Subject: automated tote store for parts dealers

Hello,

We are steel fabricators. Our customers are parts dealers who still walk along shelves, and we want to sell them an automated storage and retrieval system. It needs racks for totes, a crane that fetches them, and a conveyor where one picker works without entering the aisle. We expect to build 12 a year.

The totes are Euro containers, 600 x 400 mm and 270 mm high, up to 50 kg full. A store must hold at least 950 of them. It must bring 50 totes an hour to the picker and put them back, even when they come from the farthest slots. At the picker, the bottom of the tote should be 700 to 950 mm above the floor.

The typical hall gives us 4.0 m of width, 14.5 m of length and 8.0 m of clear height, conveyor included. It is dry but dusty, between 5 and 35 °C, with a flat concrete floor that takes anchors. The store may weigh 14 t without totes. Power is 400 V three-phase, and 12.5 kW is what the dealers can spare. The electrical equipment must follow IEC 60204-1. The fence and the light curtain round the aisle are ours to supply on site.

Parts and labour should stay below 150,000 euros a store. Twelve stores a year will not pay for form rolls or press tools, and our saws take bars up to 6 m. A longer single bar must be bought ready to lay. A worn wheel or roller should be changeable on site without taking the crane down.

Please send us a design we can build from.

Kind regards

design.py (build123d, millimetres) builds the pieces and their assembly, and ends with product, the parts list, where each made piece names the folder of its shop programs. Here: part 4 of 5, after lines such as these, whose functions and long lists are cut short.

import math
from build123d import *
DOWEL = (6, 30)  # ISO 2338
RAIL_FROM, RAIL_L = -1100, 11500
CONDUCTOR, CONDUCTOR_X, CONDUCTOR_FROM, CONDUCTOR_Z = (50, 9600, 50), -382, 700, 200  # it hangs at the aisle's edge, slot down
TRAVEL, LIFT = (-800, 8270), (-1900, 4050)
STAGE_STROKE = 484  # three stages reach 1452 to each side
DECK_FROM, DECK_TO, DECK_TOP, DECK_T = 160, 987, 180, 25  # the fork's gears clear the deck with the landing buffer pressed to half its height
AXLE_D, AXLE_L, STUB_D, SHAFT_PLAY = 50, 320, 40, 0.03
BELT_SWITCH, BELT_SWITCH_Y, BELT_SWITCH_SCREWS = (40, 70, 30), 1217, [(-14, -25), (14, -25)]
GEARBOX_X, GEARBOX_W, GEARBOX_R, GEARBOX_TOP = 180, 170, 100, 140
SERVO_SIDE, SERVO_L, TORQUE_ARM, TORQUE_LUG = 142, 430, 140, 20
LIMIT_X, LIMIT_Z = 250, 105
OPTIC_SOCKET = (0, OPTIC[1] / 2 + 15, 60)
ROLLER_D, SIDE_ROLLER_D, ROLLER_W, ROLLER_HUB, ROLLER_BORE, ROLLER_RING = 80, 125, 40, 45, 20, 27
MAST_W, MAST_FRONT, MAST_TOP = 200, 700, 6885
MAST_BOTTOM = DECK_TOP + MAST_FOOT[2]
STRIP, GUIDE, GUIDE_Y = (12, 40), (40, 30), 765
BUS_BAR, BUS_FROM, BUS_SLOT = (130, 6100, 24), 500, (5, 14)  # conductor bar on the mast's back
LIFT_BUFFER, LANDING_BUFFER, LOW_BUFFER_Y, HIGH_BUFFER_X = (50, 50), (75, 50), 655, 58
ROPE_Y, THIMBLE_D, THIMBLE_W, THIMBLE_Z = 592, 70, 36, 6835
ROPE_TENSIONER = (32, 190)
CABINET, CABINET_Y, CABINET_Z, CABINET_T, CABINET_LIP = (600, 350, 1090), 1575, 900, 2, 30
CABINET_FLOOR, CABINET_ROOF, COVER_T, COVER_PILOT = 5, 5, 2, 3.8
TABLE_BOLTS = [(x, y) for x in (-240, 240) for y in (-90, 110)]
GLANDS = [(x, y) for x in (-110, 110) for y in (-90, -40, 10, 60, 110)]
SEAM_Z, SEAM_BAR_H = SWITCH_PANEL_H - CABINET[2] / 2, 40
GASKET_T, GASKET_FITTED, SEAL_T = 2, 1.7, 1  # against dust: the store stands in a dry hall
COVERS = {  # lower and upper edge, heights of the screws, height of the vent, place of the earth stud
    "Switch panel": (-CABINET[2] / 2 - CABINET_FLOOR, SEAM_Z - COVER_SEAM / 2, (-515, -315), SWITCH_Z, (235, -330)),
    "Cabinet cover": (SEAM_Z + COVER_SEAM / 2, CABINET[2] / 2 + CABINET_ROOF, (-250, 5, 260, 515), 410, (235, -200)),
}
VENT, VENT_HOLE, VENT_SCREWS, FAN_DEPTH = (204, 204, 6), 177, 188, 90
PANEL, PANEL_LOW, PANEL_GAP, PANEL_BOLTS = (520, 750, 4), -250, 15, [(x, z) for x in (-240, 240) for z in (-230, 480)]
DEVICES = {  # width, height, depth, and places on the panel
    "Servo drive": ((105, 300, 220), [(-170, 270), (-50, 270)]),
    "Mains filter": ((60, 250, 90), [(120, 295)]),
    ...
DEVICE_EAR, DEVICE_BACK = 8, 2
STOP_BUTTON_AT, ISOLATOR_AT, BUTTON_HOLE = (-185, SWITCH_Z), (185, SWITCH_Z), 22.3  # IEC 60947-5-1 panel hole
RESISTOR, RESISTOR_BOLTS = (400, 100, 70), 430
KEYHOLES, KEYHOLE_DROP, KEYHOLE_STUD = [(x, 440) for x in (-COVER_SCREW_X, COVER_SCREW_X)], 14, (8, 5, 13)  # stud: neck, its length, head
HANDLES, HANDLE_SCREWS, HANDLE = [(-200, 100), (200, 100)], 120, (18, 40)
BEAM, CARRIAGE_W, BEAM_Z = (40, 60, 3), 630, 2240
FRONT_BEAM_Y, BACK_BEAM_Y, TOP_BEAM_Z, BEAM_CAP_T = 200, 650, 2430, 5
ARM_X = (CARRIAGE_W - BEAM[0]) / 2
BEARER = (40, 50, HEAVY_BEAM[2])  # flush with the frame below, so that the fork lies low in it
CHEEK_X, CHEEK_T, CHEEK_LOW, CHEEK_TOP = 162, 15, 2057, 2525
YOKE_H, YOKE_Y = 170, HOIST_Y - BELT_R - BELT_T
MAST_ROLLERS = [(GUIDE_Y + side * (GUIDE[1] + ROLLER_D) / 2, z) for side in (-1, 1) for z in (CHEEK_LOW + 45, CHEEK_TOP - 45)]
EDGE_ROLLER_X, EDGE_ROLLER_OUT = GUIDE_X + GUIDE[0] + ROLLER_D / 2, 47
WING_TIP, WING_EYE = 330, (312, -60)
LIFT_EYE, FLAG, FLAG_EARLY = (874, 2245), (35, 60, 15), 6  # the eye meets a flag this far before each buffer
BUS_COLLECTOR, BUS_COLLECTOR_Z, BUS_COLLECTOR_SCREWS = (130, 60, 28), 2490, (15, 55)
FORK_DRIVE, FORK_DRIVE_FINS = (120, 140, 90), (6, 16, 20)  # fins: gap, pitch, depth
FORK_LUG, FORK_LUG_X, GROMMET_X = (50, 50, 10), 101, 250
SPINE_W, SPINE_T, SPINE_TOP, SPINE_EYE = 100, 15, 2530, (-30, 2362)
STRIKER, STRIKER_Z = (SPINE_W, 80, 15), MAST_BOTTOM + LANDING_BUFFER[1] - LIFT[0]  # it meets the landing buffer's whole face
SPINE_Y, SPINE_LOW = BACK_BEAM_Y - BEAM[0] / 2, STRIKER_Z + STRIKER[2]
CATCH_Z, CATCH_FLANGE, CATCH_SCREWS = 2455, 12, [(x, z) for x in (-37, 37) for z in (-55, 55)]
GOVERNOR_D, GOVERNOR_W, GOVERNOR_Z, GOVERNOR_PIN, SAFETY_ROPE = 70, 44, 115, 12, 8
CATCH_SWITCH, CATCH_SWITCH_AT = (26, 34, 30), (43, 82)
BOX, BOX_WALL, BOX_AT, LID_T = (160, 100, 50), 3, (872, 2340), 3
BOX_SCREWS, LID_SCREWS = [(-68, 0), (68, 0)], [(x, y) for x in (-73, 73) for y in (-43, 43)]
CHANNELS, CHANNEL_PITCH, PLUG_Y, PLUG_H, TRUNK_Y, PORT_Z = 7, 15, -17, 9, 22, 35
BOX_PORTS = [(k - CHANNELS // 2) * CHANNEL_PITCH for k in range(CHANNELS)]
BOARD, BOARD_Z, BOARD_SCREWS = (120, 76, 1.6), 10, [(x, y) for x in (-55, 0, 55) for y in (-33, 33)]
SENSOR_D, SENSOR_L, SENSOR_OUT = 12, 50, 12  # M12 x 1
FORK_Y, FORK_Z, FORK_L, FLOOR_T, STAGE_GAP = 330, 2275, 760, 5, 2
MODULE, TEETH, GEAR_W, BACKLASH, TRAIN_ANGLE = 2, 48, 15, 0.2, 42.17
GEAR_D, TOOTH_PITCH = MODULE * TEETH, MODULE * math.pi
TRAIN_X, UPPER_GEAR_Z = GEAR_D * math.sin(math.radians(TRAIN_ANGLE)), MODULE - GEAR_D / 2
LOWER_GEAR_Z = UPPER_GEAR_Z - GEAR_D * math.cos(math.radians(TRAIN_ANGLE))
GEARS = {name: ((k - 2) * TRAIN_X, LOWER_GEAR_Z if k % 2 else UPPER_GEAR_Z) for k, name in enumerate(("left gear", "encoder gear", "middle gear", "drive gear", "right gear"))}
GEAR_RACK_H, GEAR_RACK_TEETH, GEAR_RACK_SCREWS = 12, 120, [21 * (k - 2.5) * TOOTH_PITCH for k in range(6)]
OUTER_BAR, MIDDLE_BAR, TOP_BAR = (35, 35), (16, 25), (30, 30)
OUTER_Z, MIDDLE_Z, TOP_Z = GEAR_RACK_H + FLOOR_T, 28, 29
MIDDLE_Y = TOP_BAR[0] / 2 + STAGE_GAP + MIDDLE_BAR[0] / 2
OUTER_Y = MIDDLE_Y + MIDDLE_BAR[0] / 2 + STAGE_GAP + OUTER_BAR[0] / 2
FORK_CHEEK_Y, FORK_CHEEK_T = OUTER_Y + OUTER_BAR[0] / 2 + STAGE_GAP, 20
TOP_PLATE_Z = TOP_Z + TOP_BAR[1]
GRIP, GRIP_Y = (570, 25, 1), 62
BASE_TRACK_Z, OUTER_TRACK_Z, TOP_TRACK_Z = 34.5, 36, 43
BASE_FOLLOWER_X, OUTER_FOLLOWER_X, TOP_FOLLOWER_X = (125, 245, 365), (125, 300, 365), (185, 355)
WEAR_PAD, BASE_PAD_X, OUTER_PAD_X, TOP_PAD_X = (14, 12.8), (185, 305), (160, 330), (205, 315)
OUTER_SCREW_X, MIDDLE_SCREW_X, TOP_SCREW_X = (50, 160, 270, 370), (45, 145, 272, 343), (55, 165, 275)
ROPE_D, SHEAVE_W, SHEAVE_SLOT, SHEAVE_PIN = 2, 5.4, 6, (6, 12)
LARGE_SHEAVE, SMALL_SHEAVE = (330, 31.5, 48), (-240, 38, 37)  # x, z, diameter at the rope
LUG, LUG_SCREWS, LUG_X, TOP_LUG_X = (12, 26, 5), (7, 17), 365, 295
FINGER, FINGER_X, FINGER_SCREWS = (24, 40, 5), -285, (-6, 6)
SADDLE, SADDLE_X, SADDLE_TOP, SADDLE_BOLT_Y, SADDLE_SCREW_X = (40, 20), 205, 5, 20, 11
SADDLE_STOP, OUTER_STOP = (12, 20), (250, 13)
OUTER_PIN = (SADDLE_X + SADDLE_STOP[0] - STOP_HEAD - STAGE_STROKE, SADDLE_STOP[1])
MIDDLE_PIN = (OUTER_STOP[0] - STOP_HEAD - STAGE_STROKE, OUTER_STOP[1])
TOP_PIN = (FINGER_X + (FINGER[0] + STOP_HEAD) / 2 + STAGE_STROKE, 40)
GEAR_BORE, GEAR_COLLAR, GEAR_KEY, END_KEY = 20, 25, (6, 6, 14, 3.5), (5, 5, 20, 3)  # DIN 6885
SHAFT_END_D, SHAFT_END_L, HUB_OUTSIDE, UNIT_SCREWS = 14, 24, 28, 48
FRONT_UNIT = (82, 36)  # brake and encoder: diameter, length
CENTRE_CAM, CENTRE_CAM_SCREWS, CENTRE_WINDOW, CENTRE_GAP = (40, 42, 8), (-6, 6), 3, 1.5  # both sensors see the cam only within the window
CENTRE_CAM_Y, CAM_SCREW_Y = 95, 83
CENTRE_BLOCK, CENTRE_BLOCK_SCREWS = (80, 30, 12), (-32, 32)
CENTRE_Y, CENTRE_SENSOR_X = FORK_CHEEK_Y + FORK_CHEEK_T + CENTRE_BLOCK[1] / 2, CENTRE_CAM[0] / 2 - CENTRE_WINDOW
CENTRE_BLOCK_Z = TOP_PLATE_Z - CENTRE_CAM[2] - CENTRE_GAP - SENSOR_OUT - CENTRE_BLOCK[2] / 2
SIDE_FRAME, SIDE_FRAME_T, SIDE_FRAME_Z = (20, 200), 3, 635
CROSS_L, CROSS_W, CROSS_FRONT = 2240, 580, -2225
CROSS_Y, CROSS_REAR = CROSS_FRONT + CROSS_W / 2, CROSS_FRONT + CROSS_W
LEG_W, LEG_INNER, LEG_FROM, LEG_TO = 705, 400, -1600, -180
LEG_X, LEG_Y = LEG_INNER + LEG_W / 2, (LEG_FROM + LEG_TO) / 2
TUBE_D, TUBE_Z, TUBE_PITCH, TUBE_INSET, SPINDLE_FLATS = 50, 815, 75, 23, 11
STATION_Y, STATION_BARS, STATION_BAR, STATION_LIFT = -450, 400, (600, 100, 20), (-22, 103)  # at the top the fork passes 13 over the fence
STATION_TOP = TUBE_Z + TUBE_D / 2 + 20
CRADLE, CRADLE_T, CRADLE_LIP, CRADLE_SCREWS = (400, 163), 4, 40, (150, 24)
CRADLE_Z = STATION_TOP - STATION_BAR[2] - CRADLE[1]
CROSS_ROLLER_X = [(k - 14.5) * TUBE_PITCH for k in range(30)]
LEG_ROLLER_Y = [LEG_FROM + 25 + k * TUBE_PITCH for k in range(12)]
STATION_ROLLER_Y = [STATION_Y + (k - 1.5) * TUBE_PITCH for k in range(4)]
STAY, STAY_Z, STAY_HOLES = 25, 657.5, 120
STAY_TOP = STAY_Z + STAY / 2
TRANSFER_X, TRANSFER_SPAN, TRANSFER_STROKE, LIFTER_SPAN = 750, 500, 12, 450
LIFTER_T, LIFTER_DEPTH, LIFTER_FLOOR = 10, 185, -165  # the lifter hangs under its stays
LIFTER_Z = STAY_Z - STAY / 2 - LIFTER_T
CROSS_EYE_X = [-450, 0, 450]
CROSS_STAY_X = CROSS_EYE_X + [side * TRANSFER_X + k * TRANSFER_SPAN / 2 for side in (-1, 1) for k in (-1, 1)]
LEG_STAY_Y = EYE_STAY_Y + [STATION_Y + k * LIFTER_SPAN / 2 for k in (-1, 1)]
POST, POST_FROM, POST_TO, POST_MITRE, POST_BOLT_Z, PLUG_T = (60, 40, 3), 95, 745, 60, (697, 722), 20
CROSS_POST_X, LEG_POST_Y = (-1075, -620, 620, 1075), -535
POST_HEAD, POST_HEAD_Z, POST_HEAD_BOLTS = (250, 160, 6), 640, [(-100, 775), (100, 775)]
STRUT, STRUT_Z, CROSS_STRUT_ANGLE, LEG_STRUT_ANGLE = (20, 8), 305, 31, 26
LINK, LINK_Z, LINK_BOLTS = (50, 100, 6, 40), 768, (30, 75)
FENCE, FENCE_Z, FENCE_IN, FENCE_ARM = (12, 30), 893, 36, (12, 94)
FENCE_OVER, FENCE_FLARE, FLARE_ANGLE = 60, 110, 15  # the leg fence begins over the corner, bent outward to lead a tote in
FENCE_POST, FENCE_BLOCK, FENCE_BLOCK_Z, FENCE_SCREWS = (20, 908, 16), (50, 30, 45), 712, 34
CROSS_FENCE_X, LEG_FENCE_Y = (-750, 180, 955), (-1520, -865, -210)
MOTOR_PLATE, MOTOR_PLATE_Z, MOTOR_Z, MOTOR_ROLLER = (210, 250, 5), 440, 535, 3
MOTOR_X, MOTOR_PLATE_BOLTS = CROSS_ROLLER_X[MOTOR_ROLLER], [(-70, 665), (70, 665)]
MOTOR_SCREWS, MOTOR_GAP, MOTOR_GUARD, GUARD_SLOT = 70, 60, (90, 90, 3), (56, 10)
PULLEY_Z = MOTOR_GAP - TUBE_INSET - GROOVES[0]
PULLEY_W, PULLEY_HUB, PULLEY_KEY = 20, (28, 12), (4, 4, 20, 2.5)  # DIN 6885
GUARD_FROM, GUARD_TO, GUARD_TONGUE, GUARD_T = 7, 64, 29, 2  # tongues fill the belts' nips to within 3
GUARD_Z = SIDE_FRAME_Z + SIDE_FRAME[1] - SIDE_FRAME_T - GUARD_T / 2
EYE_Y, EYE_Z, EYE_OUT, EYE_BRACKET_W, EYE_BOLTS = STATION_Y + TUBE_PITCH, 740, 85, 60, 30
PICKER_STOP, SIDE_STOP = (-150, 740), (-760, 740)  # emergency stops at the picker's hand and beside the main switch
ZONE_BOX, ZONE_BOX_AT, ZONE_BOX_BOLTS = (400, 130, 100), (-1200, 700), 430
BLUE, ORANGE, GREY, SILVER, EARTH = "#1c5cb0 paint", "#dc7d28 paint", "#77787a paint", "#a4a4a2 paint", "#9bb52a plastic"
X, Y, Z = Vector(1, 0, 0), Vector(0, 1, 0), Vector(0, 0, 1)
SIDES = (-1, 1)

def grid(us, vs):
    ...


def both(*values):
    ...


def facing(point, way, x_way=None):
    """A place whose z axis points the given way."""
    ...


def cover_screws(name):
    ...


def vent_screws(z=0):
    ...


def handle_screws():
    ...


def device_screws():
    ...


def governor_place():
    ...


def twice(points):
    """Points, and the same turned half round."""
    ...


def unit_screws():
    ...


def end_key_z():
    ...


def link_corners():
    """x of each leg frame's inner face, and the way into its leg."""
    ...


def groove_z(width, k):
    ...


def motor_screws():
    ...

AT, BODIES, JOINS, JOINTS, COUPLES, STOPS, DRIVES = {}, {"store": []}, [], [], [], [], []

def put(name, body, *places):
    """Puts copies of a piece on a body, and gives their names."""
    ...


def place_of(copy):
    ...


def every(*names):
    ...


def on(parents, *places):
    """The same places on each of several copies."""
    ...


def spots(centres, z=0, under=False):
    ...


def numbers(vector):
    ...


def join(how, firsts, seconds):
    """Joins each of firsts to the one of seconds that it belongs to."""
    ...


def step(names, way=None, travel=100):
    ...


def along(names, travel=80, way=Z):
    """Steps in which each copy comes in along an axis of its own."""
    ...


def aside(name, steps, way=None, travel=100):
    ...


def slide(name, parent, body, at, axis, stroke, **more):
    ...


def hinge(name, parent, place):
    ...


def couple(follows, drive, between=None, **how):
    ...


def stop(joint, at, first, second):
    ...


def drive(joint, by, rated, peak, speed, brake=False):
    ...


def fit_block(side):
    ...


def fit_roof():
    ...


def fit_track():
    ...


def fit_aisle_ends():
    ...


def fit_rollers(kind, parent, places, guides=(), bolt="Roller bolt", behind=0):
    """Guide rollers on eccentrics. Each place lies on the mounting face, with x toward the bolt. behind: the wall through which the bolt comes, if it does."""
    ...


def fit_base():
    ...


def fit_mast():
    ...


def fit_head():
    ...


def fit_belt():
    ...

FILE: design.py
def fit_cabinet():
    middle = CABINET_Z + CABINET_FLOOR + CABINET[2] / 2
    back = CABINET_Y - CABINET[1] / 2
    floor = put("Cabinet floor", "crane", Pos(0, CABINET_Y, CABINET_Z))
    shell = put("Cabinet shell", "crane", facing((0, CABINET_Y, middle), Y, Z))
    roof = put("Cabinet roof", "crane", Pos(0, CABINET_Y, middle + CABINET[2] / 2))
    mouth = facing((0, back + CABINET[1], middle), Y, -X)
    bar, gasket = put("Seam bar", "crane", mouth * Pos(0, SEAM_Z, -CABINET_FLOOR)), put("Cover gasket", "crane", mouth)
    join("weld", floor + roof + bar, shell)
    join("glue", gasket, shell)
    panel = put("Mounting panel", "crane", facing((0, back + CABINET_T + PANEL_GAP, middle), Y, -X))
    seals = put("Panel bolt seal", "crane", *on(panel, *spots(PANEL_BOLTS, -PANEL_GAP - CABINET_T, True)))
    studs = put("Panel bolt", "crane", *on(seals, Pos(0, 0, SEAL_T)))
    steps = aside("cabinet", step(shell) + step(floor, -Z) + step(roof, Z) + along(bar) + along(gasket) + along(seals, 20) + along(studs, 40), Y, 400)
    steps += along(put("Keyhole stud", "crane", *on(gasket, *spots(KEYHOLES))), 20) + along(put("Stud nut", "crane", *on(gasket, *spots(KEYHOLES, -CABINET_T, True))), 20)
    steps += along(put("Cabinet bolt", "crane", *on(floor, *spots(TABLE_BOLTS, CABINET_FLOOR))), 30)
    steps.append({"put": put("Gland", "crane", *on(floor, *spots(GLANDS, 0, True))), "path": [[0, 0, -50], [0, RAIL_L, 0]]})
    steps += along(put("Gland", "crane", *on(roof, Pos(0, 100, CABINET_ROOF))), 50)
    devices = [copy for name, (_, places) in DEVICES.items() for copy in put(name, "crane", *on(panel, *spots(places, PANEL[2])))]
    screws = put("Device screw", "crane", *on(panel, *spots(device_screws(), PANEL[2] + DEVICE_BACK)))
    steps += along(put("Panel spacer", "crane", *on(panel, *spots(PANEL_BOLTS, -PANEL_GAP))), 400)
    steps += aside("panel", step(panel) + along(devices) + along(screws, 20), Y, 400)
    steps += along(put("Panel nut", "crane", *on(panel, *spots(PANEL_BOLTS, PANEL[2]))), 400)
    resistor = put("Braking resistor", "crane", *on(roof, Pos(0, 0, CABINET_ROOF)))
    steps += along(resistor) + along(put("Box screw", "crane", *on(resistor, *spots(grid(both(RESISTOR_BOLTS / 2), [0]), 2))), 20)
    for name, vent, switches in (("Switch panel", "Filter fan", {"Stop button": STOP_BUTTON_AT, "Isolator": ISOLATOR_AT}), ("Cabinet cover", "Outlet filter", {})):
        *_, height, earth = COVERS[name]
        cover = put(name, "crane", mouth * Pos(0, 0, GASKET_FITTED))
        fittings = step(cover) + along(put(vent, "crane", *on(cover, Pos(0, height, COVER_T))), 100)
        fittings += along(put("Cover screw", "crane", *on(cover, *spots(vent_screws(height), COVER_T + VENT[2]))), 30)
        fittings += along(put("Earth bolt seal", "crane", *on(cover, *spots([earth], COVER_T))), 20)
        fittings += along(put("Earth bolt", "crane", *on(cover, *spots([earth], COVER_T + SEAL_T))), 20) + along(put("Earth nut", "crane", *on(cover, *spots([earth], 0, True))), 20)
        for switch, centre in switches.items():
            fittings += fit_switch(switch, "crane", on(cover, Pos(*centre, COVER_T))[0], COVER_T)
        path = [[0, 100, 0]]
        if not switches:
            handles = put("Cover handle", "crane", *on(cover, *spots(HANDLES, COVER_T)))
            fittings += along(handles) + along(put("Box screw", "crane", *on(handles, *spots(handle_screws(), -COVER_T, True))), 20)
            path = [[0, 1, 0], [0, 0, KEYHOLE_DROP], *path]
        steps += [{"group": name.lower(), "steps": fittings}, {"put": ["@" + name.lower()], "path": path}]
        steps += along(put("Cover screw", "crane", *on(cover, *spots(cover_screws(name), COVER_T))), 20)
    return steps


def fit_switch(name, body, place, wall):
    return along(put(name, body, place)) + along(put(name + " contacts", body, place * Pos(0, 0, -wall) * Rot(180, 0, 0)))


FORK = Pos(0, FORK_Y, FORK_Z)
FORK_HALVES = [FORK, FORK * Rot(0, 0, 180)]


def fit_gear(name):
    """A gear keyed and pressed on its shaft, with a ball bearing on each journal."""
    x, z = GEARS[name]
    phase = math.degrees(2 * x / GEAR_D) if z == UPPER_GEAR_Z else math.copysign(2 * TRAIN_ANGLE, x) + 180 / TEETH
    place = FORK * facing((x, 0, z), -Y) * Rot(0, 0, phase)
    hinge(name, "carriage", place)
    shaft = put({"drive gear": "Motor shaft", "encoder gear": "Encoder shaft"}.get(name, "Gear shaft"), name, place)
    gear = put("Fork gear", name, place)
    join("press", gear, shaft)
    steps = step(shaft) + along(put("Gear key", name, place * Pos(GEAR_BORE / 2 - GEAR_KEY[3], 0, 0)), 20, X) + along(gear, 130)
    for turn in (0, 180):
        seat = place * Rot(turn, 0, 0) * Pos(0, 0, FORK_CHEEK_Y)
        inner = put("Bearing inner ring", name, seat)
        join("press", inner, shaft)
        steps += along(inner + put("Bearing outer ring", "carriage", seat), 50)
    return shaft, gear, aside(name, steps, Y, 230)


def fit_terminals(body, lugs, way, x=LUG[0] / 2, y=0):
    """A rope terminal in each lug, its nut on the given side."""
    return along(put("Rope terminal", body, *on(lugs, facing((way * x, y, LUG[2] / 2), X * way))), 25)


def fit_stages():
    """The three moving stages, built from the middle outward."""
    for name, parent, body, z in (("reach", "carriage", "outer stage", BASE_TRACK_Z), ("middle reach", "outer stage", "middle stage", OUTER_TRACK_Z), ("top reach", "middle stage", "top stage", TOP_TRACK_Z)):
        slide(name, parent, body, (0, FORK_Y, FORK_Z + z), X, both(STAGE_STROKE))
    steps = step(put("Top bar", "top stage", FORK * Pos(0, 0, TOP_Z)))

    def sheave(name, body, bar, size, base):
        place = on(bar, facing((size[0], 0, size[1] - base), Y))[0]
        own = f"{name.lower()} {len(AT.get(name, [])) + 1}"
        hinge(own, body, place)
        pin = put("Sheave pin", body, place * Pos(0, 0, -SHEAVE_PIN[1] / 2))
        join("press", pin, bar)
        return step(bar) + step(put(name, own, place), Z, 60) + along(pin, 40)

    for half, way in zip(FORK_HALVES, (Y, -Y)):
        bar = put("Middle bar", "middle stage", half * Pos(0, MIDDLE_Y, MIDDLE_Z))
        rows = ((1, OUTER_TRACK_Z, OUTER_FOLLOWER_X, OUTER_PAD_X), (-1, TOP_TRACK_Z, TOP_FOLLOWER_X, TOP_PAD_X))
        followers, pads = (put(name, "middle stage", *on(bar, *[facing((x, row[0] * MIDDLE_BAR[0] / 2, row[1] - MIDDLE_Z), Y * row[0]) for row in rows for x in both(*row[k])])) for name, k in (("Small follower", 2), ("Wear pad", 3)))
        screws = put("Long lug screw", "middle stage", *on(pads, *spots([(0, 0)], -MIDDLE_BAR[0], True)))
        steps += aside(bar[0].lower(), sheave("Small sheave", "middle stage", bar, SMALL_SHEAVE, MIDDLE_Z) + along(followers + pads, 25) + along(screws, 30), way, 40)
    floor = put("Middle floor", "middle stage", FORK * Pos(0, 0, MIDDLE_Z - FLOOR_T))
    middle_pins = put("Stop screw", "middle stage", *on(floor, *spots(twice([MIDDLE_PIN]), 0, True)))
    steps += step(floor, -Z, 30) + along(put("Stage screw", "middle stage", *on(floor, *spots(grid(both(*MIDDLE_SCREW_X), both(MIDDLE_Y)), 0, True))) + middle_pins, 20)
    for half, way in zip(FORK_HALVES, (Y, -Y)):
        bar = put("Outer bar", "outer stage", half * Pos(0, OUTER_Y, OUTER_Z))
        steps += aside(bar[0].lower(), sheave("Large sheave", "outer stage", bar, LARGE_SHEAVE, OUTER_Z), way, 40)
    floor = put("Outer floor", "outer stage", FORK * Pos(0, 0, GEAR_RACK_H))
    lugs = put("Rope lug", "outer stage", *[half * facing((LUG_X, MIDDLE_Y, OUTER_Z), Z, -X) for half in FORK_HALVES])
    outer_stops = put("Stop screw", "outer stage", *on(floor, *spots(twice([OUTER_STOP]), FLOOR_T)))
    outer_pins = put("Stop screw", "outer stage", *on(floor, *spots(twice([OUTER_PIN]), 0, True)))
    floor_steps = step(floor) + step(lugs, Z, 20) + fit_terminals("outer stage", lugs, -1)
    floor_steps += along(put("Lug screw", "outer stage", *on(lugs, *spots(grid([0], LUG_SCREWS), -FLOOR_T, True))) + outer_stops + outer_pins, 20)
    floor_steps += step(put("Gear rack", "outer stage", FORK), -Z, 30) + along(put("Lug screw", "outer stage", *on(floor, *spots(grid(GEAR_RACK_SCREWS, [0]), FLOOR_T))), 20)
    steps += aside("outer floor", floor_steps, -Z, 40) + along(put("Stage screw", "outer stage", *on(floor, *spots(grid(both(*OUTER_SCREW_X), both(OUTER_Y)), 0, True))), 20)
    fingers = put("Rope finger", "middle stage", *on(every("Middle bar"), Pos(FINGER_X, 0, MIDDLE_BAR[1])))
    steps += step(fingers, Z, 20) + fit_terminals("middle stage", fingers, -1, FINGER[0] / 2, OUTER_Y - MIDDLE_Y)
    steps += along(put("Lug screw", "middle stage", *on(fingers, *spots(grid(FINGER_SCREWS, [0]), FINGER[2]))), 20)
    top = put("Top plate", "top stage", FORK * Pos(0, 0, TOP_PLATE_Z + FLOOR_T) * Rot(180, 0, 0))
    top_lugs = put("Rope lug", "top stage", *[half * Pos(TOP_LUG_X, MIDDLE_Y, TOP_PLATE_Z - LUG[2]) for half in FORK_HALVES])
    top_pins = put("Stop screw", "top stage", *[FORK * place for place in spots(twice([TOP_PIN]), TOP_PLATE_Z, True)])
    top_steps = step(top) + step(top_lugs, -Z, 20) + fit_terminals("top stage", top_lugs, 1)
    top_steps += along(put("Lug screw", "top stage", *on(top_lugs, *spots(grid([0], LUG_SCREWS), LUG[2] + FLOOR_T))) + top_pins, 20)
    cam = put("Centre cam", "top stage", FORK * Pos(0, CENTRE_CAM_Y, TOP_PLATE_Z - CENTRE_CAM[2]))
    top_steps += step(cam, -Z, 20) + along(put("Lug screw", "top stage", *on(cam, *spots(grid(CENTRE_CAM_SCREWS, [CAM_SCREW_Y - CENTRE_CAM_Y]), CENTRE_CAM[2] + FLOOR_T))), 20)
    steps += aside("top plate", top_steps, Z, 30) + along(put("Stage screw", "top stage", *on(top, *spots(grid(both(*TOP_SCREW_X), [0]), 0, True))), 20)
    strips = put("Grip strip", "top stage", *on(top, *spots(grid([0], both(GRIP_Y)), 0, True)))
    join("glue", strips, top)
    steps += along(strips, 10)
    couple("middle reach", "reach", ratio=1, cable=True)
    couple("top reach", "middle reach", ratio=1, cable=True)
    for k, way in enumerate((1, -1)):
        stop("middle reach", way * STAGE_STROKE, middle_pins[k], outer_stops[k])
        stop("top reach", -way * STAGE_STROKE, top_pins[k], fingers[k])
    return outer_pins, steps


def fit_fork():
    cheek_steps = []
    for half in FORK_HALVES[::-1]:
        cheek = put("Fork cheek", "carriage", half * facing((0, FORK_CHEEK_Y + FORK_CHEEK_T, 0), -Y))
        followers, pads = (put(name, "carriage", *on(cheek, *spots(grid(both(*xs), [BASE_TRACK_Z]), FORK_CHEEK_T))) for name, xs in (("Large follower", BASE_FOLLOWER_X), ("Wear pad", BASE_PAD_X)))
        screws = put("Pad screw", "carriage", *on(pads, *spots([(0, 0)], -FORK_CHEEK_T, True)))
        cheek_steps.append(step(cheek) + along(followers + pads, 30) + along(screws, 35))
    block = put("Centre block", "carriage", FORK * Pos(0, CENTRE_Y, CENTRE_BLOCK_Z))
    cheek_steps[1] += step(block, Y) + along(put("Long flange screw", "carriage", *on(block, *[facing((x, CENTRE_BLOCK[1] / 2, 0), Y) for x in CENTRE_BLOCK_SCREWS])), 50)
    cheek_steps[1] += along(put("Centre sensor", "carriage", *on(block, *spots(grid(both(CENTRE_SENSOR_X), [0]), CENTRE_BLOCK[2] / 2))), 45)
    steps, shafts, gears = aside("front cheek", cheek_steps[0]), {}, {}
    for name in GEARS:
        shafts[name], gears[name], more = fit_gear(name)
        steps += more
    couple("middle gear", "reach", gears["middle gear"] + ["Gear rack-1"], ratio=-360 / (math.pi * GEAR_D))
    for follows, leads in (("drive gear", "middle gear"), ("encoder gear", "middle gear"), ("right gear", "drive gear"), ("left gear", "encoder gear")):
        couple(follows, leads, gears[follows] + gears[leads], ratio=-1)
    pins, stage_steps = fit_stages()
    steps += aside("stages", stage_steps, Y, 200)
    for half, way, pin in zip(FORK_HALVES, (1, -1), pins):
        saddle = put("Fork saddle", "carriage", half * Pos(SADDLE_X, 0, SADDLE_TOP - SADDLE[1]))
        lug = put("Rope lug", "carriage", *on(saddle, Pos(0, -OUTER_Y, SADDLE[1])))
        end = put("Stop screw", "carriage", *on(saddle, Pos(*SADDLE_STOP, SADDLE[1])))
        screws = put("Long lug screw", "carriage", *on(lug, *spots(grid([0], LUG_SCREWS), -SADDLE[1], True)))
        steps += aside(saddle[0].lower(), step(saddle) + step(lug, Z, 20) + fit_terminals("carriage", lug, 1) + along(screws + end, 30), -Z, 50)
        stop("reach", way * STAGE_STROKE, pin, end[0])
    outside = FORK_CHEEK_Y + FORK_CHEEK_T
    steps += aside("rear cheek", cheek_steps[1], Y, 60)
    dowels = put("Dowel", "carriage", *on(every("Fork saddle"), *[facing((0, side * (outside - DOWEL[1]), SADDLE[1] / 2), Y * side) for side in SIDES]))
    join("press", dowels, every("Fork saddle"))
    steps += along(dowels, 40)
    steps += along(put("Cheek screw", "carriage", *on(every("Fork saddle"), *[facing((x, side * outside, SADDLE[1] / 2), Y * side) for x, side in grid(both(SADDLE_SCREW_X), SIDES)])), 40)
    steps += along(put("End key", "drive gear", *on(shafts["drive gear"], *[Pos(SHAFT_END_D / 2 - END_KEY[3], 0, z) for z in both(end_key_z())])), 15, X)
    steps += along(put("End key", "encoder gear", *on(shafts["encoder gear"], Pos(SHAFT_END_D / 2 - END_KEY[3], 0, end_key_z()))), 15, X)
    units = {side: [] for side in SIDES}
    for unit, name, side, screw, grip in (("Fork gearmotor", "drive gear", 1, "Flange screw", 8), ("Fork brake", "drive gear", -1, "Long flange screw", FRONT_UNIT[1]), ("Fork encoder", "encoder gear", -1, "Long flange screw", FRONT_UNIT[1])):
        case = put(unit, "carriage", FORK * facing((GEARS[name][0], side * outside, LOWER_GEAR_Z), Y * side))
        hub = put(unit + " hub", name, *on(shafts[name], Rot(180 * (side > 0), 0, 0) * Pos(0, 0, outside + 0.2)))
        units[side] += along(case + hub, 40) + along(put(screw, "carriage", *on(case, *spots(unit_screws(), grip))), 50)
    drive("reach", ["Fork gearmotor-1", "Fork gearmotor hub-1"], 480, 900, 170, True)
    return [{"group": "fork", "steps": steps + units[1]}, {"put": ["@fork"], "path": [[0, 0, 0.5], [0, 7, 0], [0, 0, 600]]}] + units[-1]


def fit_carriage():
    slide("lift", "crane", "carriage", (0, GUIDE_Y, BEAM_Z), Z, LIFT)
    front = put("Front beam", "carriage", facing((0, FRONT_BEAM_Y, BEAM_Z), X))
    back = put("Cross beam", "carriage", facing((0, BACK_BEAM_Y, BEAM_Z), X))
    arms = [copy for name, out, z in (("Carriage arm", ARM_X, BEAM_Z), ("Fork bearer", SADDLE_X, BEAM_Z - (BEAM[1] - BEARER[1]) / 2))
            for copy in put(name, "carriage", *[facing((x, (FRONT_BEAM_Y + BACK_BEAM_Y) / 2, z), -Y) for x in both(out)])]
    caps = put("Beam cap", "carriage", *[facing((side * CARRIAGE_W / 2, FRONT_BEAM_Y, BEAM_Z), X * side) for side in SIDES])
    cheeks = put("Carriage cheek", "carriage", *[facing((x, GUIDE_Y, BEAM_Z), X) for x in (CHEEK_X, -CHEEK_X - CHEEK_T)])
    top = put("Top beam", "carriage", facing((0, BACK_BEAM_Y, TOP_BEAM_Z), X))
    yoke = put("Yoke", "carriage", facing((0, YOKE_Y, CHEEK_TOP - YOKE_H / 2), -Y))
    spine = put("Carriage spine", "carriage", facing((0, SPINE_Y, CATCH_Z), -Y))
    hands = [Pos(0, GUIDE_Y + (ROLLER_HUB + CHEEK_T) / 2, 0) * Rot(0, 0, turn) for turn in (0, 180)]
    wings = put("Carriage wing", "carriage", *[hand * facing((EDGE_ROLLER_X, CHEEK_T / 2, CHEEK_TOP), -Y) for hand in hands])
    ears = put("Roller ear", "carriage", *[hand * facing((EDGE_ROLLER_X, -CHEEK_T / 2, CHEEK_LOW), Y) for hand in hands])
    join("weld", arms + caps, front)
    join("weld", arms + cheeks + spine, back)
    join("weld", spine, top)
    for k, cheek in enumerate(cheeks):
        join("weld", top + yoke + [wings[k], ears[k]], [cheek])
    steps = step(back) + step(cheeks, Y) + step(top + yoke, Z, 150) + step(arms + spine, -Y) + step(front, -Y) + along(caps) + along(wings + ears, 60, X)
    striker = put("Striker plate", "carriage", Pos(0, LOW_BUFFER_Y, STRIKER_Z))
    lugs = put("Fork lug", "carriage", *spots(grid(both(FORK_LUG_X), [FORK_Y - FORK_CHEEK_Y - FORK_CHEEK_T - FORK_LUG[1] / 2]), BEAM_Z + BEAM[1] / 2))
    join("weld", striker, spine)
    join("weld", lugs, front)
    steps += step(striker, -Z) + step(lugs, Z) + along(put("Grommet", "carriage", *on(front, facing((BEAM[0] / 2, 0, GROMMET_X), X))))
    guides = every("Lower guide")
    steps += fit_rollers("Guide roller", "carriage", [facing((side * CHEEK_X, y, z), X * -side, Z) for side in (1, -1) for y, z in MAST_ROLLERS], guides, behind=CHEEK_T)
    edges = ((CHEEK_TOP + EDGE_ROLLER_OUT, Z), (CHEEK_LOW - EDGE_ROLLER_OUT, -Z))
    steps += fit_rollers("Guide roller", "carriage", [facing((side * EDGE_ROLLER_X, GUIDE_Y + ROLLER_HUB / 2, z), -Y, way) for side in (1, -1) for z, way in edges], guides)
    eyes = [facing((x, GUIDE_Y + ROLLER_HUB / 2, CHEEK_TOP + WING_EYE[1]), -Y) for x in both(WING_EYE[0])]
    steps += along(put("Slot sensor", "carriage", *on(caps, Pos(0, 0, BEAM_CAP_T))), 45)
    steps += along(put("Sensor", "carriage", *eyes, facing((SPINE_EYE[0], SPINE_Y - SPINE_T, SPINE_EYE[1]), -Y), facing((-CHEEK_X, *LIFT_EYE), X)), 45)
    steps += fit_fork()
    catch = put("Safety catch", "carriage", *on(spine, Pos(0, 0, SPINE_T)))
    governor = put("Governor", "governor", *on(catch, governor_place()))
    hinge("governor", "carriage", place_of(governor[0]))
    steps += step(catch + governor, -Y) + along(put("Catch screw", "carriage", *on(catch, *spots(CATCH_SCREWS, CATCH_FLANGE))), 35)
    collector = put("Mast collector", "carriage", facing((0, YOKE_Y - CHEEK_T, BUS_COLLECTOR_Z), -Y))
    steps += along(collector) + along(put("Collector screw", "carriage", *on(collector, *spots(grid(BUS_COLLECTOR_SCREWS, [0]), -CHEEK_T, True))), 30)
    servo = put("Fork drive", "carriage", facing((-CHEEK_X - CHEEK_T, *BOX_AT), -X, -Y))
    steps += along(servo) + along(put("Box screw", "carriage", *on(servo, *spots(BOX_SCREWS, BOX_WALL))))
    box = put("Sensor box", "carriage", facing((CHEEK_X + CHEEK_T, *BOX_AT), X, -Y))
    steps += along(box) + along(put("Box screw", "carriage", *on(box, *spots(BOX_SCREWS, BOX_WALL))))
    steps += along(put("Sensor board", "carriage", *on(box, Pos(0, 0, BOARD_Z)))) + along(put("Board screw", "carriage", *on(box, *spots(BOARD_SCREWS, BOARD_Z + BOARD[2]))))
    steps += along(put("Sensor box lid", "carriage", *on(box, Pos(0, 0, BOX[2])))) + along(put("Device screw", "carriage", *on(box, *spots(LID_SCREWS, BOX[2] + LID_T))), 20)
    steps += along(put("Saddle screw", "carriage", *on(every("Fork saddle"), *spots(grid([0], both(SADDLE_BOLT_Y)), -BEARER[2], True))), 90)
    stop("lift", LIFT[0], striker[0], "Landing buffer-1")
    stop("lift", LIFT[1], yoke[0], "Lift buffer-1")
    drive("lift", ["Hoist gearmotor-1", "Hoist hollow shaft-1"], 2700, 6000, 1500, True)
    return aside("carriage", steps, Z, MAST_TOP + 200 - CHEEK_LOW)


def fit_zone(name, kind, width, places, motor=None):
    """Rollers linked by ribbed belts. The one at index motor is a motor roller."""
    joints = [name if k == (MOTOR_ROLLER if motor is None else motor) else f"{name} roller {k + 1}" for k in range(len(places))]
    steps, tubes = [], []
    for k, (joint, place) in enumerate(zip(joints, places)):
        piece = f"{kind} motor" if k == motor else f"{kind} roller"
        tubes += put(piece + " tube", joint, place)
        spindle = put(piece + " spindle", "store", place)
        hinge(joint, "store", place)
        steps += along(tubes[-1:] + spindle, 30, -Z)
        if k == motor:
            drive(joint, spindle + tubes[-1:], 2, 5, 920)
    lead, belts = joints.index(name), []
    for k, (a, b) in enumerate(zip(places, places[1:])):
        belts += put("Roller belt", "store", facing((a * Pos(0, 0, groove_z(width, 1 + k % 2))).position, Plane(a).z_dir, b.position - a.position))
        follows, leads = (k, k + 1) if k < lead else (k + 1, k)
        couple(joints[follows], joints[leads], [tubes[follows], tubes[leads]], belt=belts[-1])
    return steps + [{"put": belts, "in_place": "wound"}]  # each endless belt is stretched on as its roller goes in


def fit_bed(first, second, guard, stays, width, zones):
    """Stays and rollers between two side frames."""
    way = Plane(place_of(first[0])).y_dir
    near, far = (put("Stay bolt", "store", *[facing(place_of(name).position + way * (side * width / 2), way * side) for name in stays]) for side in SIDES)
    return step(first) + step(guard, way, 30) + step(stays, way, 30) + along(near, 30) + zones + step(second, way, 30) + along(far, 30)


def fit_trestle(place, width, name, angle, headed=False):
    """Two posts, cross-braced and on levelling feet, under a bed that runs along the place's x."""
    hands = [place * Rot(0, 0, turn) for turn in (0, 180)]
    posts = put("Conveyor post", "store", *[hand * Pos(0, -width / 2, 0) for hand in hands])
    plugs = put("Post plug", "store", *on(posts, Pos(0, -POST[1] / 2, POST_FROM - PLUG_T)))
    struts = put(name, "store", *[hand * facing((0, 0, STRUT_Z), X) * Rot(0, 0, angle) for hand in hands])
    join("weld", plugs, posts)
    for post in posts:
        join("weld", struts, [post])
    steps = step(posts) + along(struts, 50) + step(plugs, -Z, 30)
    for plug in plugs:
        foot = put("Levelling foot", "store", *on([plug], Pos(0, 0, PLUG_T - POST_FROM)))
        steps += aside(foot[0].lower(), step(foot) + step(put("Foot nut", "store", *on([plug], Rot(180, 0, 0))), Z), -Z, 70)
    bolts = put("Frame bolt", "store", *on(posts, *[facing((0, -POST[2], z), -Y) for z in POST_BOLT_Z]))
    fixing = bolted(bolts, POST[2] + SIDE_FRAME_T)
    if headed:
        heads = put("Post head", "store", *on(posts, facing((0, 0, 0), -Y)))
        join("weld", heads, posts)
        steps += step(heads, Z, 120)
        fixing += bolted(put("Frame bolt", "store", *on(heads, *spots(POST_HEAD_BOLTS, POST_HEAD[2]))), POST_HEAD[2] + SIDE_FRAME_T)
    return aside(struts[0].lower(), steps, -Z, 170) + fixing


def bolted(bolts, grip, nut="Frame nut"):
    return along(bolts, 36 if grip > 20 else 22) + along(put(nut, "store", *on(bolts, *spots([(0, 0)], -grip, True))), 25)


def fit_fence(name, faces, middle, turned_over=False):
    """A guide rail on posts. Each face is a place on the frame's outside with y pointing in."""
    blocks = put("Fence block", "store", *[face * Pos(0, -FENCE_BLOCK[1] / 2, FENCE_BLOCK_Z) for face in faces])
    posts = put("Fence post", "store", *on(blocks, Pos(0, 0, FENCE_Z - FENCE_BLOCK_Z)))
    arms = put("Fence arm", "store", *[face * facing((0, FENCE_IN, FENCE_Z), -Y) for face in faces])
    rail = put(name, "store", middle * Pos(0, FENCE_IN + FENCE[0] / 2, FENCE_Z) * Rot(0, 180 * turned_over, 0))
    join("weld", arms, rail)
    screws = put("Fence screw", "store", *on(blocks, *[facing((x, -FENCE_BLOCK[1] / 2, 0), -Y) for x in both(FENCE_SCREWS / 2)]))
    steps = along(blocks, 30, -Y) + bolted(screws, FENCE_BLOCK[1] + SIDE_FRAME_T, "Fence nut") + step(posts, Z, 60)
    steps += along(put("Post set screw", "store", *on(blocks, facing((0, 0.025 - FENCE_POST[2] / 2 - 6, 0), -Y))), 15)
    return steps + aside(rail[0].lower(), step(rail) + along(arms), Plane(middle).y_dir) + along(put("Fence knob", "store", *on(posts, Pos(0, 0, FENCE_ARM[0] / 2))), 30)


def fit_conveyor_motor():
    holder = put("Motor plate", "store", facing((MOTOR_X, CROSS_FRONT, MOTOR_Z), -Y))
    face = on(holder, Pos(0, 0, -MOTOR_GAP))[0]
    groove = facing((MOTOR_X, CROSS_Y - groove_z(CROSS_W, 0), MOTOR_Z), -Y, Z)
    motor, shaft, pulley = put("Conveyor motor", "store", face), put("Conveyor motor shaft", "conveyor motor", face), put("Motor pulley", "conveyor motor", face * Pos(0, 0, PULLEY_Z))
    belt = put("Motor belt", "store", groove)
    guard = put("Motor guard", "store", face)
    key = put("Pulley key", "conveyor motor", *on(pulley, Pos(6 - PULLEY_KEY[3], 0, PULLEY_HUB[1] / 2)))
    screw = put("Pulley set screw", "conveyor motor", *on(pulley, facing(((SHAFT_PLAY - PULLEY_HUB[0]) / 2, 0, (PULLEY_W + PULLEY_HUB[1]) / 2), -X)))
    join("weld", guard, holder)
    hinge("conveyor motor", "store", face)
    drive("conveyor motor", motor + shaft, 4, 8, 920)
    couple("left corner", "conveyor motor", [f"Cross roller tube-{MOTOR_ROLLER + 1}", pulley[0]], belt=belt[0])
    steps = step(motor + shaft) + along(key, 10, X) + along(pulley) + along(screw, 15) + aside("motor plate", step(holder) + step(guard, Y), -Y)
    steps += along(put("Motor screw", "store", *on(holder, *spots(motor_screws(), MOTOR_PLATE[2]))), 90)
    bolts = put("Frame bolt", "store", *on(holder, *spots([(x, z - MOTOR_Z) for x, z in MOTOR_PLATE_BOLTS], MOTOR_PLATE[2])))
    return aside("conveyor motor", steps, -Y, 280) + bolted(bolts, MOTOR_PLATE[2] + SIDE_FRAME_T) + [{"put": belt, "in_place": "wound"}]


def fit_cross_run():
    front = put("Front frame", "store", Pos(0, CROSS_FRONT, SIDE_FRAME_Z))
    rear = put("Rear frame", "store", facing((0, CROSS_REAR, SIDE_FRAME_Z), Z, -X))
    stays = put("Cross stay", "store", *[facing((x, CROSS_Y, STAY_Z), Z, Y) for x in CROSS_STAY_X])
    zones = along(put("Sensor", "store", *on(stays[:len(CROSS_EYE_X)], Pos(0, 0, STAY / 2))), 50)
    for name, x in zip(("left transfer", "right transfer"), both(TRANSFER_X)):
        place = Pos(x, CROSS_Y, STAY_TOP)
        unit = put("Transfer case", "store", place) + put("Transfer blades", name, place)
        slide(name, "store", name, place.position, Z, (0, TRANSFER_STROKE))
        drive(name, unit, 800, 1200, 50, True)
        for end in (0, TRANSFER_STROKE):
            stop(name, end, *unit)
        zones += along(unit, 200) + along(put("Unit bolt", "store", *on(unit[:1], *spots(grid(both(TRANSFER_SPAN / 2), both(STAY_HOLES / 2)), -STAY, True))), 45)
    places = [facing((x, CROSS_Y, TUBE_Z), -Y) for x in CROSS_ROLLER_X]
    for k, (name, motor) in enumerate((("left corner", None), ("picking zone", 8), ("right corner", 4))):
        zones += fit_zone(name, "Cross", CROSS_W, places[10 * k:10 * k + 10], motor)
    guard = put("Cross finger guard", "store", Pos(0, CROSS_FRONT, GUARD_Z - GUARD_T / 2))
    join("weld", guard, front)
    steps = fit_bed(front, rear, guard, stays, CROSS_W, zones) + fit_conveyor_motor()
    steps += fit_switch("Stop button", "store", facing((PICKER_STOP[0], CROSS_FRONT, PICKER_STOP[1]), -Y), SIDE_FRAME_T)
    links = put("Frame link", "store", *[facing((x, CROSS_REAR, LINK_Z), Z * way, X * way) for x, way in link_corners()])
    steps += step(links, Y) + bolted(put("Frame bolt", "store", *on(links, facing((LINK_BOLTS[0], LINK[2], 0), Y))), LINK[2] + SIDE_FRAME_T)
    for x in CROSS_POST_X:
        steps += fit_trestle(Pos(x, CROSS_Y, 0), CROSS_W, "Cross strut", CROSS_STRUT_ANGLE)
    return aside("cross run", steps + fit_fence("Cross fence", spots(grid(CROSS_FENCE_X, [CROSS_FRONT])), Pos(0, CROSS_FRONT, 0)), -Y, 200)


def fit_leg(side):
    """The left leg takes totes out of the store, the right one brings them in."""
    hand, x = "outfeed" if side < 0 else "infeed", side * LEG_X
    left = put("Left frame", "store", facing((x - LEG_W / 2, LEG_Y, SIDE_FRAME_Z), Z, -Y))
    right = put("Right frame", "store", facing((x + LEG_W / 2, LEG_Y, SIDE_FRAME_Z), Z, Y))
    stays = put("Leg stay", "store", *spots(grid([x], LEG_STAY_Y), STAY_Z))
    zones = along(put("Sensor", "store", *on(stays[:2], Pos(0, 0, STAY / 2))), 50)
    name, place = hand + " lift", Pos(x, STATION_Y, LIFTER_Z)
    unit = put("Lifter case", "store", place) + put("Lifter table", name, place)
    slide(name, "store", name, place.position, Z, STATION_LIFT)
    drive(name, unit, 1000, 1500, 60, True)
    for end in STATION_LIFT:
        stop(name, end, *unit)
    cradle = put("Station cradle", name, Pos(x, STATION_Y, CRADLE_Z))
    bars = put("Station bar", name, *on(cradle, *[Rot(0, 0, turn) * Pos(0, STATION_BARS / 2, STATION_TOP - CRADLE_Z) for turn in (0, 180)]))
    zones += along(unit, 100, -Z) + along(put("Unit bolt", "store", *on(unit[:1], *spots(grid(both(STAY_HOLES / 2), both(LIFTER_SPAN / 2)), LIFTER_T + STAY))), 45)
    zones += along(cradle, 150) + along(put("Cradle bolt", name, *on(cradle, *spots(grid(both(45), both(45)), CRADLE_T))), 30)
    screws = put("Bar screw", name, *on(bars, *spots(grid(both(CRADLE_SCREWS[0]), [CRADLE_SCREWS[1]]))))
    zones += along(bars) + along(screws, 35) + along(put("Bar nut", name, *on(screws, *spots([(0, 0)], -STATION_BAR[2] - CRADLE_T, True))), 15)
    outer = right if side > 0 else left
    guard = put("Leg finger guard", "store", facing((x + side * LEG_W / 2, LEG_Y, GUARD_Z - side * GUARD_T / 2), Z * side, Y))
    join("weld", guard, outer)
    bracket = put("Eye bracket", "store", facing((x + side * (LEG_W / 2 - SIDE_FRAME_T), EYE_Y, EYE_Z), Y * side, -Z))
    bolts = put("Frame bolt", "store", *on(bracket, *[facing((LINK_BOLTS[0], -SIDE_FRAME_T, z), -Y) for z in both(EYE_BOLTS / 2)]))
    zones += along(bracket, 20, Y) + bolted(bolts, LINK[2] + SIDE_FRAME_T) + along(put("Sensor", "store", *on(bracket, facing((0, EYE_OUT, 0), -X))), 45)
    for zone, ys, motor in ((hand, LEG_ROLLER_Y, 5), (hand + " station", STATION_ROLLER_Y, 2)):
        zones += fit_zone(zone, "Leg", LEG_W, [facing((x, y, TUBE_Z), X * side) for y in ys], motor)
    steps = fit_bed(*(right, left)[::side], guard, stays, LEG_W, zones) + fit_trestle(facing((x, LEG_POST_Y, 0), Z, Y), LEG_W, "Leg strut", LEG_STRUT_ANGLE, True)
    faces = [facing((x + side * LEG_W / 2, y, 0), Z, Y * side) for y in (*LEG_FENCE_Y, LEG_Y - FENCE_OVER / 2)]
    steps += fit_fence("Leg fence", faces[:-1], faces[-1], side < 0)
    if side < 0:  # main switch and second stop button are on the outside of the U, away from the crane
        box = put("Zone box", "store", facing((x - LEG_W / 2, *ZONE_BOX_AT), -X, -Y))
        steps += along(box) + bolted(put("Frame bolt", "store", *on(box, *spots(grid(both(ZONE_BOX_BOLTS / 2), [0]), 3))), 3 + SIDE_FRAME_T)
        steps += fit_switch("Stop button", "store", facing((x - LEG_W / 2, *SIDE_STOP), -X), SIDE_FRAME_T)
    links = every("Frame link")[side + 1:side + 3]
    bolts = put("Frame bolt", "store", *on(links, facing((-SIDE_FRAME_T, LINK_BOLTS[1], 0), -X)))
    return aside(hand + " leg", steps, Y, 70) + bolted(bolts, LINK[2] + SIDE_FRAME_T)


def fit_store():
    """Places every copy, and gives the order of assembly."""
    steps = fit_track() + fit_base() + fit_aisle_ends() + fit_mast() + fit_carriage() + fit_head() + fit_belt() + fit_cabinet()
    steps += fit_cross_run() + fit_leg(-1) + fit_leg(1)
    (left, left_totes), (right, right_totes) = fit_block(-1), fit_block(1)
    return steps + left + right + fit_roof() + left_totes + right_totes


# ---- Cables and ropes
def route(body, d, *corners):
    """Points and directions along straight runs, each corner rounded to four diameters where there is room."""
    points = [Vector(corner) for corner in corners]
    through = [[body, numbers(points[0]), numbers((points[1] - points[0]).normalized())]]
    for k, (a, b) in enumerate(zip(points, points[1:])):
        way, first, last = (b - a).normalized(), k == 0, k == len(points) - 2
        bend = min(4 * d, (b - a).length / (1 if first or last else 2) - 0.5)
        through += [[body, numbers(point), numbers(way)] for point in [a + way * bend] * (not first) + [b - way * bend * (not last)]]
    return through


def cable(body, d, *corners, finish="black rubber"):
    return {"d": d, "finish": finish, "through": route(body, d, *corners)}


def point(copy, *local):
    return (place_of(copy) * Pos(*local)).position

def terminal(copy, across=0, top=False):
    """A point on a panel device's lower or upper terminal step."""
    _, height, depth = DEVICES[copy.rpartition("-")[0]][0]
    return point(copy, across, height / 2 * (1 if top else -1), depth - 32)


def tail(number, kind="Sensor"):
    return point(f"{kind}-{number}", 0, 0, SENSOR_OUT - SENSOR_L)


def to_board(x, y):
    return [point("Sensor box-1", x, y, z) for z in (PORT_Z, BOARD_Z + BOARD[2] + PLUG_H)]


def to_gland(start, gland, level):
    """From a terminal down through one of the floor's glands to the given height."""
    x, y = GLANDS[gland][0], CABINET_Y + GLANDS[gland][1]
    turn = start - Z * 70 if start.Z < 1300 else Vector(start.X, start.Y, 1290)
    return [start, turn, (x, y, CABINET_Z + 70), (x, y, level)]


def crane_cables():
    motors = every("Gearmotor", "Hoist gearmotor")
    power = [point(motor, 0, GEARBOX_TOP + SERVO_L - 160, GEARBOX_W / 2 - 105) for motor in motors]
    encoder = [point(motor, 0, GEARBOX_TOP + SERVO_L - 25, GEARBOX_W / 2 - 75) for motor in motors]
    collector, optic, lane = point("Collector-1", 0, 12, 60), point("Optical unit-1", *OPTIC_SOCKET), GLANDS[-1][0]
    feed, slack, low = point("Mast conductor-1", BUS_BAR[0] / 4, 0, BUS_BAR[2] / 2), point("Belt switch-1", -BELT_SWITCH[0] / 2, 15, BELT_SWITCH[2] / 2), MAST_BOTTOM + 20
    return [
        cable("crane", 12, *to_gland(terminal("Terminal strip-1", 60), 4, 600), (collector.X, collector.Y, 600), collector),
        cable("crane", 12, *to_gland(terminal("Servo drive-1", 25), 7, 830), (lane, power[0].Y, 760), (lane, power[0].Y, power[0].Z), power[0], finish="orange rubber"),
        cable("crane", 6, *to_gland(terminal("Servo drive-1", -25), 8, encoder[0].Z), encoder[0] - X * 30, encoder[0], finish="green rubber"),
        cable("crane", 12, *to_gland(terminal("Servo drive-2", -25), 6, power[1].Z), (lane, power[1].Y, power[1].Z), power[1], finish="orange rubber"),
        cable("crane", 6, *to_gland(terminal("Servo drive-2", 25), 5, 825), (lane, encoder[1].Y, 825), (lane, encoder[1].Y, encoder[1].Z), encoder[1], finish="green rubber"),
        cable("crane", 6, *to_gland(terminal("Safety controller-1", 7), 9, 560), (optic.X, optic.Y, 560), optic, finish="green rubber"),
        cable("crane", 6, *to_gland(terminal("Terminal strip-1", 90), 3, 480), (-lane, tail(1).Y + 20, 480), (LIMIT_X, tail(1).Y + 20, 480), tail(1) + Y * 20, tail(1)),
        cable("crane", 6, *to_gland(terminal("Terminal strip-1", 120), 2, 520), (-LIMIT_X, tail(2).Y - 20, 520), tail(2) - Y * 20, tail(2)),
        cable("crane", 11, *to_gland(terminal("Terminal strip-1", 150), 0, low), (-lane, feed.Y, low), (feed.X, feed.Y, low + 40), feed),
        cable("crane", 6, *to_gland(terminal("Safety controller-1", -7), 1, 700), (-lane - 30, CABINET_Y + GLANDS[1][1], slack.Z), (-lane - 30, slack.Y, slack.Z), slack),
    ]


def cabinet_wires():
    """Looms from terminal to terminal, led round in front of the devices."""
    strip, isolator, button = "Terminal strip-1", point("Isolator contacts-1", 0, 0, 60), point("Stop button contacts-1", 0, 0, 50)
    pairs = [(strip, 60, 1, isolator - X * 12), ("Breaker-1", 0, 0, isolator + X * 12), ("Safety controller-1", 0, 0, button), (strip, 30, 0, point("Filter fan-1", 0, 0, -FAN_DEPTH))]
    earths = [(strip, 190, 0, point("Earth bolt-1", 0, 0, -12)), (strip, 190, 1, point("Earth bolt-2", 0, 0, -12)), (strip, -190, 0, point("Cabinet bolt-4", 0, 0, 4))]
    start, end = terminal(strip, 170), point("Panel nut-3", 0, 0, 8)
    wires = [cable("crane", 5, start, start - Z * 40, (end.X, end.Y + 40, start.Z - 40), end + Y * 40, end, finish=EARTH)]
    for k, (copy, across, top, end) in enumerate(pairs + earths):
        a = terminal(copy, across, top)
        out = a + Z * (40 if top else -40)
        wires.append(cable("crane", 6, a, out, (end.X, end.Y - 60, out.Z), end - Y * 60, end, finish="black rubber" if k < len(pairs) else EARTH))
    looms = [(("Breaker-1", -12, 1), ("Mains filter-1", 15, 0)), (("Breaker-1", 12, 1), ("Branch breaker-1", 0, 0)), (("Mains filter-1", -15, 0), ("Contactor-1", 0, 1)),
             (("Contactor-1", 0, 0), ("Contactor-2", 0, 0)), (("Contactor-2", -14, 1), ("Servo drive-1", 42, 0)), (("Contactor-2", 0, 1), ("Servo drive-2", 42, 0)),
             (("Branch breaker-1", 0, 1), ("Power supply-1", 15, 0)), (("Branch breaker-2", 0, 1), (strip, 150, 1)),
             (("Contactor-2", 14, 1), ("Branch breaker-2", 0, 0)), (("Power supply-1", -15, 0), (strip, 120, 1)), ((strip, -120, 1), ("Controller-1", -40, 0)),
             ((strip, 0, 1), ("Safety controller-1", -14, 0)), (("Safety controller-1", 14, 0), ("Contactor-1", -14, 0)), (("Safety controller-1", 0, 1), ("Servo drive-1", 0, 0)),
             (("Controller-1", 40, 1), ("Servo drive-1", -42, 0)), (("Servo drive-1", 0, 1), ("Servo drive-2", -25, 1)), (("Servo drive-2", 25, 1), (strip, 90, 1)),
             (("Controller-1", 0, 1), ("Safety controller-1", -14, 1))]
    for k, (first, second) in enumerate(looms):
        (a, out), (b, into) = ((terminal(*end), terminal(*end) + Z * (28 if end[2] else -28)) for end in (first, second))
        front = max(a.Y, b.Y) + 50 + 6 * (k % 4)
        wires.append(cable("crane", 5, a, out, (out.X, front, out.Z), (into.X, front, into.Z), into, b))
    a, gland, end = terminal("Servo drive-2", 0, True), point("Cabinet roof-1", 0, 100, CABINET_ROOF), point("Braking resistor-1", 0, RESISTOR[1] / 2, 60)
    return wires + [cable("crane", 6, a, a + Z * 60, (gland.X, gland.Y, a.Z + 60), (gland.X, gland.Y, end.Z), end)]


def carriage_cables():
    high, low, lane, ahead = CHEEK_TOP + 20, BEAM_Z + 45, CHEEK_X + CHEEK_T + BOX[2] + 40, SPINE_Y - 25
    slot, inside = [(GROMMET_X, FRONT_BEAM_Y, BEAM_Z), (GROMMET_X, ahead, BEAM_Z), (GROMMET_X, ahead, low + 50)], SADDLE_X - BEAM[0]
    back, under = YOKE_Y - 35, BEAM_Z - 20
    left, right = (tail(k, "Centre sensor") for k in (1, 2))
    ways = [  # from each sensor to the lane beside the box
        [tail(3), tail(3) + Y * 40, (tail(3).X, tail(3).Y + 40, high), (tail(3).X, MAST_FRONT - 20, high), (lane, MAST_FRONT - 20, high)],
        [tail(4), tail(4) + Y * 40, (tail(4).X, tail(4).Y + 40, high)],
        [tail(1, "Slot sensor"), *slot],
        [tail(2, "Slot sensor"), *slot],
        [tail(5), tail(5) + Y * 30, (100, tail(5).Y + 30, tail(5).Z), (100, ahead, tail(5).Z), (lane, ahead, tail(5).Z)],
        [tail(6), out := tail(6) - X * 35, (out.X, back, under - 15), (lane, back, under - 15)],
        [right, right - Z * 25, (inside, right.Y, right.Z - 25), (inside, right.Y, low + 30), (lane, right.Y, low + 30)],
    ]
    cables = []
    for x, way in zip(BOX_PORTS, ways):
        port, last = point("Sensor box-1", x, -BOX[1] / 2, PORT_Z), Vector(way[-1])
        cables.append(cable("carriage", 4, *way, (lane, port.Y, last.Z), (lane, port.Y, port.Z + 40), port + Z * 40, *to_board(x, PLUG_Y)))
    trip = point("Safety catch-1", CATCH_SWITCH_AT[0] + CATCH_SWITCH[0] / 2, CATCH_SWITCH_AT[1], CATCH_FLANGE + CATCH_SWITCH[2] / 2)
    counter = point("Governor-1", 0, 0, GOVERNOR_W / 2 + 28)
    guards = [[left, left - Z * 25, *[(-inside, left.Y, z) for z in (left.Z - 25, low + 45)], (-200, ahead, low + 45)]]
    for k, end in enumerate((trip, counter)):
        z = TOP_BEAM_Z + BEAM[1] / 2 + 5 + 6 * k
        guards.append([end, (90, end.Y, end.Z), (90, BACK_BEAM_Y, z), (-100, BACK_BEAM_Y, z), (-100, ahead, z), (-215 - 15 * k, ahead, z)])
    for k, way in enumerate(guards):
        last, port = Vector(way[-1]), point("Fork drive-1", FORK_DRIVE[0] / 2, 20 * k - 50, 0)
        cables.append(cable("carriage", 4, *way, (last.X, last.Y, port.Z), (last.X, port.Y, port.Z)))
    trunk, motor, supply = (point("Fork drive-1", x, side * FORK_DRIVE[1] / 2, PORT_Z) for x, side in ((-40, -1), (40, -1), (-40, 1)))
    port, shoes = point("Sensor box-1", 0, BOX[1] / 2, PORT_Z), point("Mast collector-1", 0, BUS_COLLECTOR[1] / 2, BUS_COLLECTOR[2] / 2)
    cables.append(cable("carriage", 9, trunk, (trunk.X, trunk.Y, under), (trunk.X, back, under), (port.X, back, under), (port.X, port.Y, under), *to_board(0, TRUNK_Y)))
    cables.append(cable("carriage", 9, shoes, shoes + Z * 50, (supply.X, shoes.Y, shoes.Z + 50), supply + Z * 60, supply))
    socket, (brake, encoder) = point("Fork gearmotor-1", 48, 0, 140), (point(f"Fork {name}-1", FRONT_UNIT[0] / 2, 0, FRONT_UNIT[1] / 2) for name in ("brake", "encoder"))
    below = [(motor.X, y, BEAM_Z - 50) for y in (motor.Y, socket.Y)] + [(x, socket.Y, socket.Z - 45) for x in (-inside + 50, socket.X + 110)]
    cables.append(cable("carriage", 9, motor, *below, socket + X * 110, socket))
    cables.append(cable("carriage", 5, socket, socket + X * 45, (socket.X + 45, brake.Y, brake.Z), brake))
    under = [(socket.X + 55, brake.Y, brake.Z), (socket.X + 55, brake.Y, brake.Z - 46), (0, brake.Y, brake.Z - 46), (0, brake.Y, brake.Z)]
    cables.append(cable("carriage", 5, socket, socket + X * 55, *under, encoder, finish="green rubber"))
    return cables


def conveyor_cables():
    under, lane, trunk = SIDE_FRAME_Z - 30, CROSS_REAR - 40, 85 - LEG_INNER - LEG_W
    ways = [[end := tail(k), (end.X, end.Y, under)] for k in range(7, len(AT["Sensor"]) + 1)]
    ways += [[point(copy, 0, 0, 50), end := point(copy, 0, 0, 110), (end.X, end.Y, under)] for copy in every("Stop button contacts")[1:]]
    for copy in every("Cross motor spindle", "Leg motor spindle"):
        half = (CROSS_W if "Cross" in copy else LEG_W) / 2 + 1
        out, back = point(copy, 0, 0, -half - 21), point(copy, 0, 0, 60 - half)
        ways.append([point(copy, 0, 0, -half), out, (out.X, out.Y, under)] + [(back.X, back.Y, under)] * ("Leg" in copy))
    ways += [[end := point(copy, 0, 150, 0), (end.X, end.Y, under)] for copy in every("Transfer case")]
    ways += [[point(copy, 0, y, under - LIFTER_Z) for y in (-55, -150)] for copy in every("Lifter case")]
    ways.append([end := point("Conveyor motor-1", 0, 0, -190), end + Y * 40, (end.X, end.Y + 40, under)])
    ways.sort(key=lambda way: Vector(way[-1]).X)
    cables = []
    for k, way in enumerate(ways):
        port, last = point("Zone box-1", (k - (len(ways) - 1) / 2) * 17, -ZONE_BOX[1] / 2, 70), Vector(way[-1])
        y = min(last.Y, STATION_Y - 150) if last.X < 0 and last.Y > CROSS_REAR else lane
        across = [(last.X, y, under)] * (abs(y - last.Y) > 1) + [(trunk, y, under)]
        cables.append(cable("store", 5, *way, *across, (trunk, port.Y, under), (port.X, port.Y, under), port))
    return cables


def floor_cables():
    """Mains, the crane's feed, data and earth: from the zone box along the outfeed leg, down behind its outer post and over the floor."""
    low, under, verge, drop = 8, SIDE_FRAME_Z - 70, -120, LEG_POST_Y + POST[0]
    optic, rail, feed = point("Optical unit-2", *OPTIC_SOCKET), point("Clip screw-2", 0, 0, 0), point("Conductor rail-1", 0, 0, CONDUCTOR[2] / 2)
    left, right = (point(screw, 0, 0, 4) for screw in every("Earth screw"))
    runs = [(16, "black rubber", []),  # from a duct in the floor
            (5, EARTH, [left, left - Y * 70, (left.X, left.Y - 70, low)]),
            (12, "black rubber", [feed, feed - Y * 70, (feed.X, feed.Y - 70, low), (feed.X, -120, low)]),
            (6, "black rubber", [optic, optic + Z * 40, (verge, optic.Y, optic.Z + 40), (verge, optic.Y, low), (verge, -120, low)]),
            (5, EARTH, [right, right - Y * 70, (right.X, right.Y - 70, low), (verge, right.Y - 70, low)]),
            (5, EARTH, [rail, rail + Z * 4, rail + Z * 4 - X * 40, (verge - 40, rail.Y, low), (verge - 40, drop + 100, low)])]
    cables = []
    for k, (d, finish, way) in enumerate(runs):
        x, port = 90 - LEG_INNER - LEG_W + 16 * k, point("Zone box-1", 20 * k - 180, -ZONE_BOX[1] / 2, 30)
        cables.append(cable("store", d, *way, (x, drop, low), (x, drop, under), (x, port.Y, under), (port.X, port.Y, under), port, finish=finish))
    return cables


def ropes():
    """The safety rope, and for each direction the rope that draws the middle stage and the one that draws the top stage."""
    found = [cable("crane", SAFETY_ROPE, (0, ROPE_Y, DECK_TOP + ROPE_TENSIONER[1]), (0, ROPE_Y, THIMBLE_Z), finish="steel")]
    for half in FORK_HALVES:
        for (x, z, d), y, start, end, (below, own, above) in ((LARGE_SHEAVE, OUTER_Y, -SADDLE_X, FINGER_X, ("carriage", "outer stage", "middle stage")),
                                                               (SMALL_SHEAVE, MIDDLE_Y, LUG_X, TOP_LUG_X, ("outer stage", "middle stage", "top stage"))):
            way, r = math.copysign(1, x), d / 2
            ahead = Plane(half).x_dir * way
            through = [(below, (start, y, z - r), ahead), (own, (x, y, z - r), ahead), (own, (x + way * r, y, z), Z), (own, (x, y, z + r), -ahead), (above, (end, y, z + r), -ahead)]
            found.append({"d": ROPE_D, "finish": "steel", "through": [[body, numbers((half * Pos(at)).position), numbers(heading)] for body, at, heading in through]})
    return found
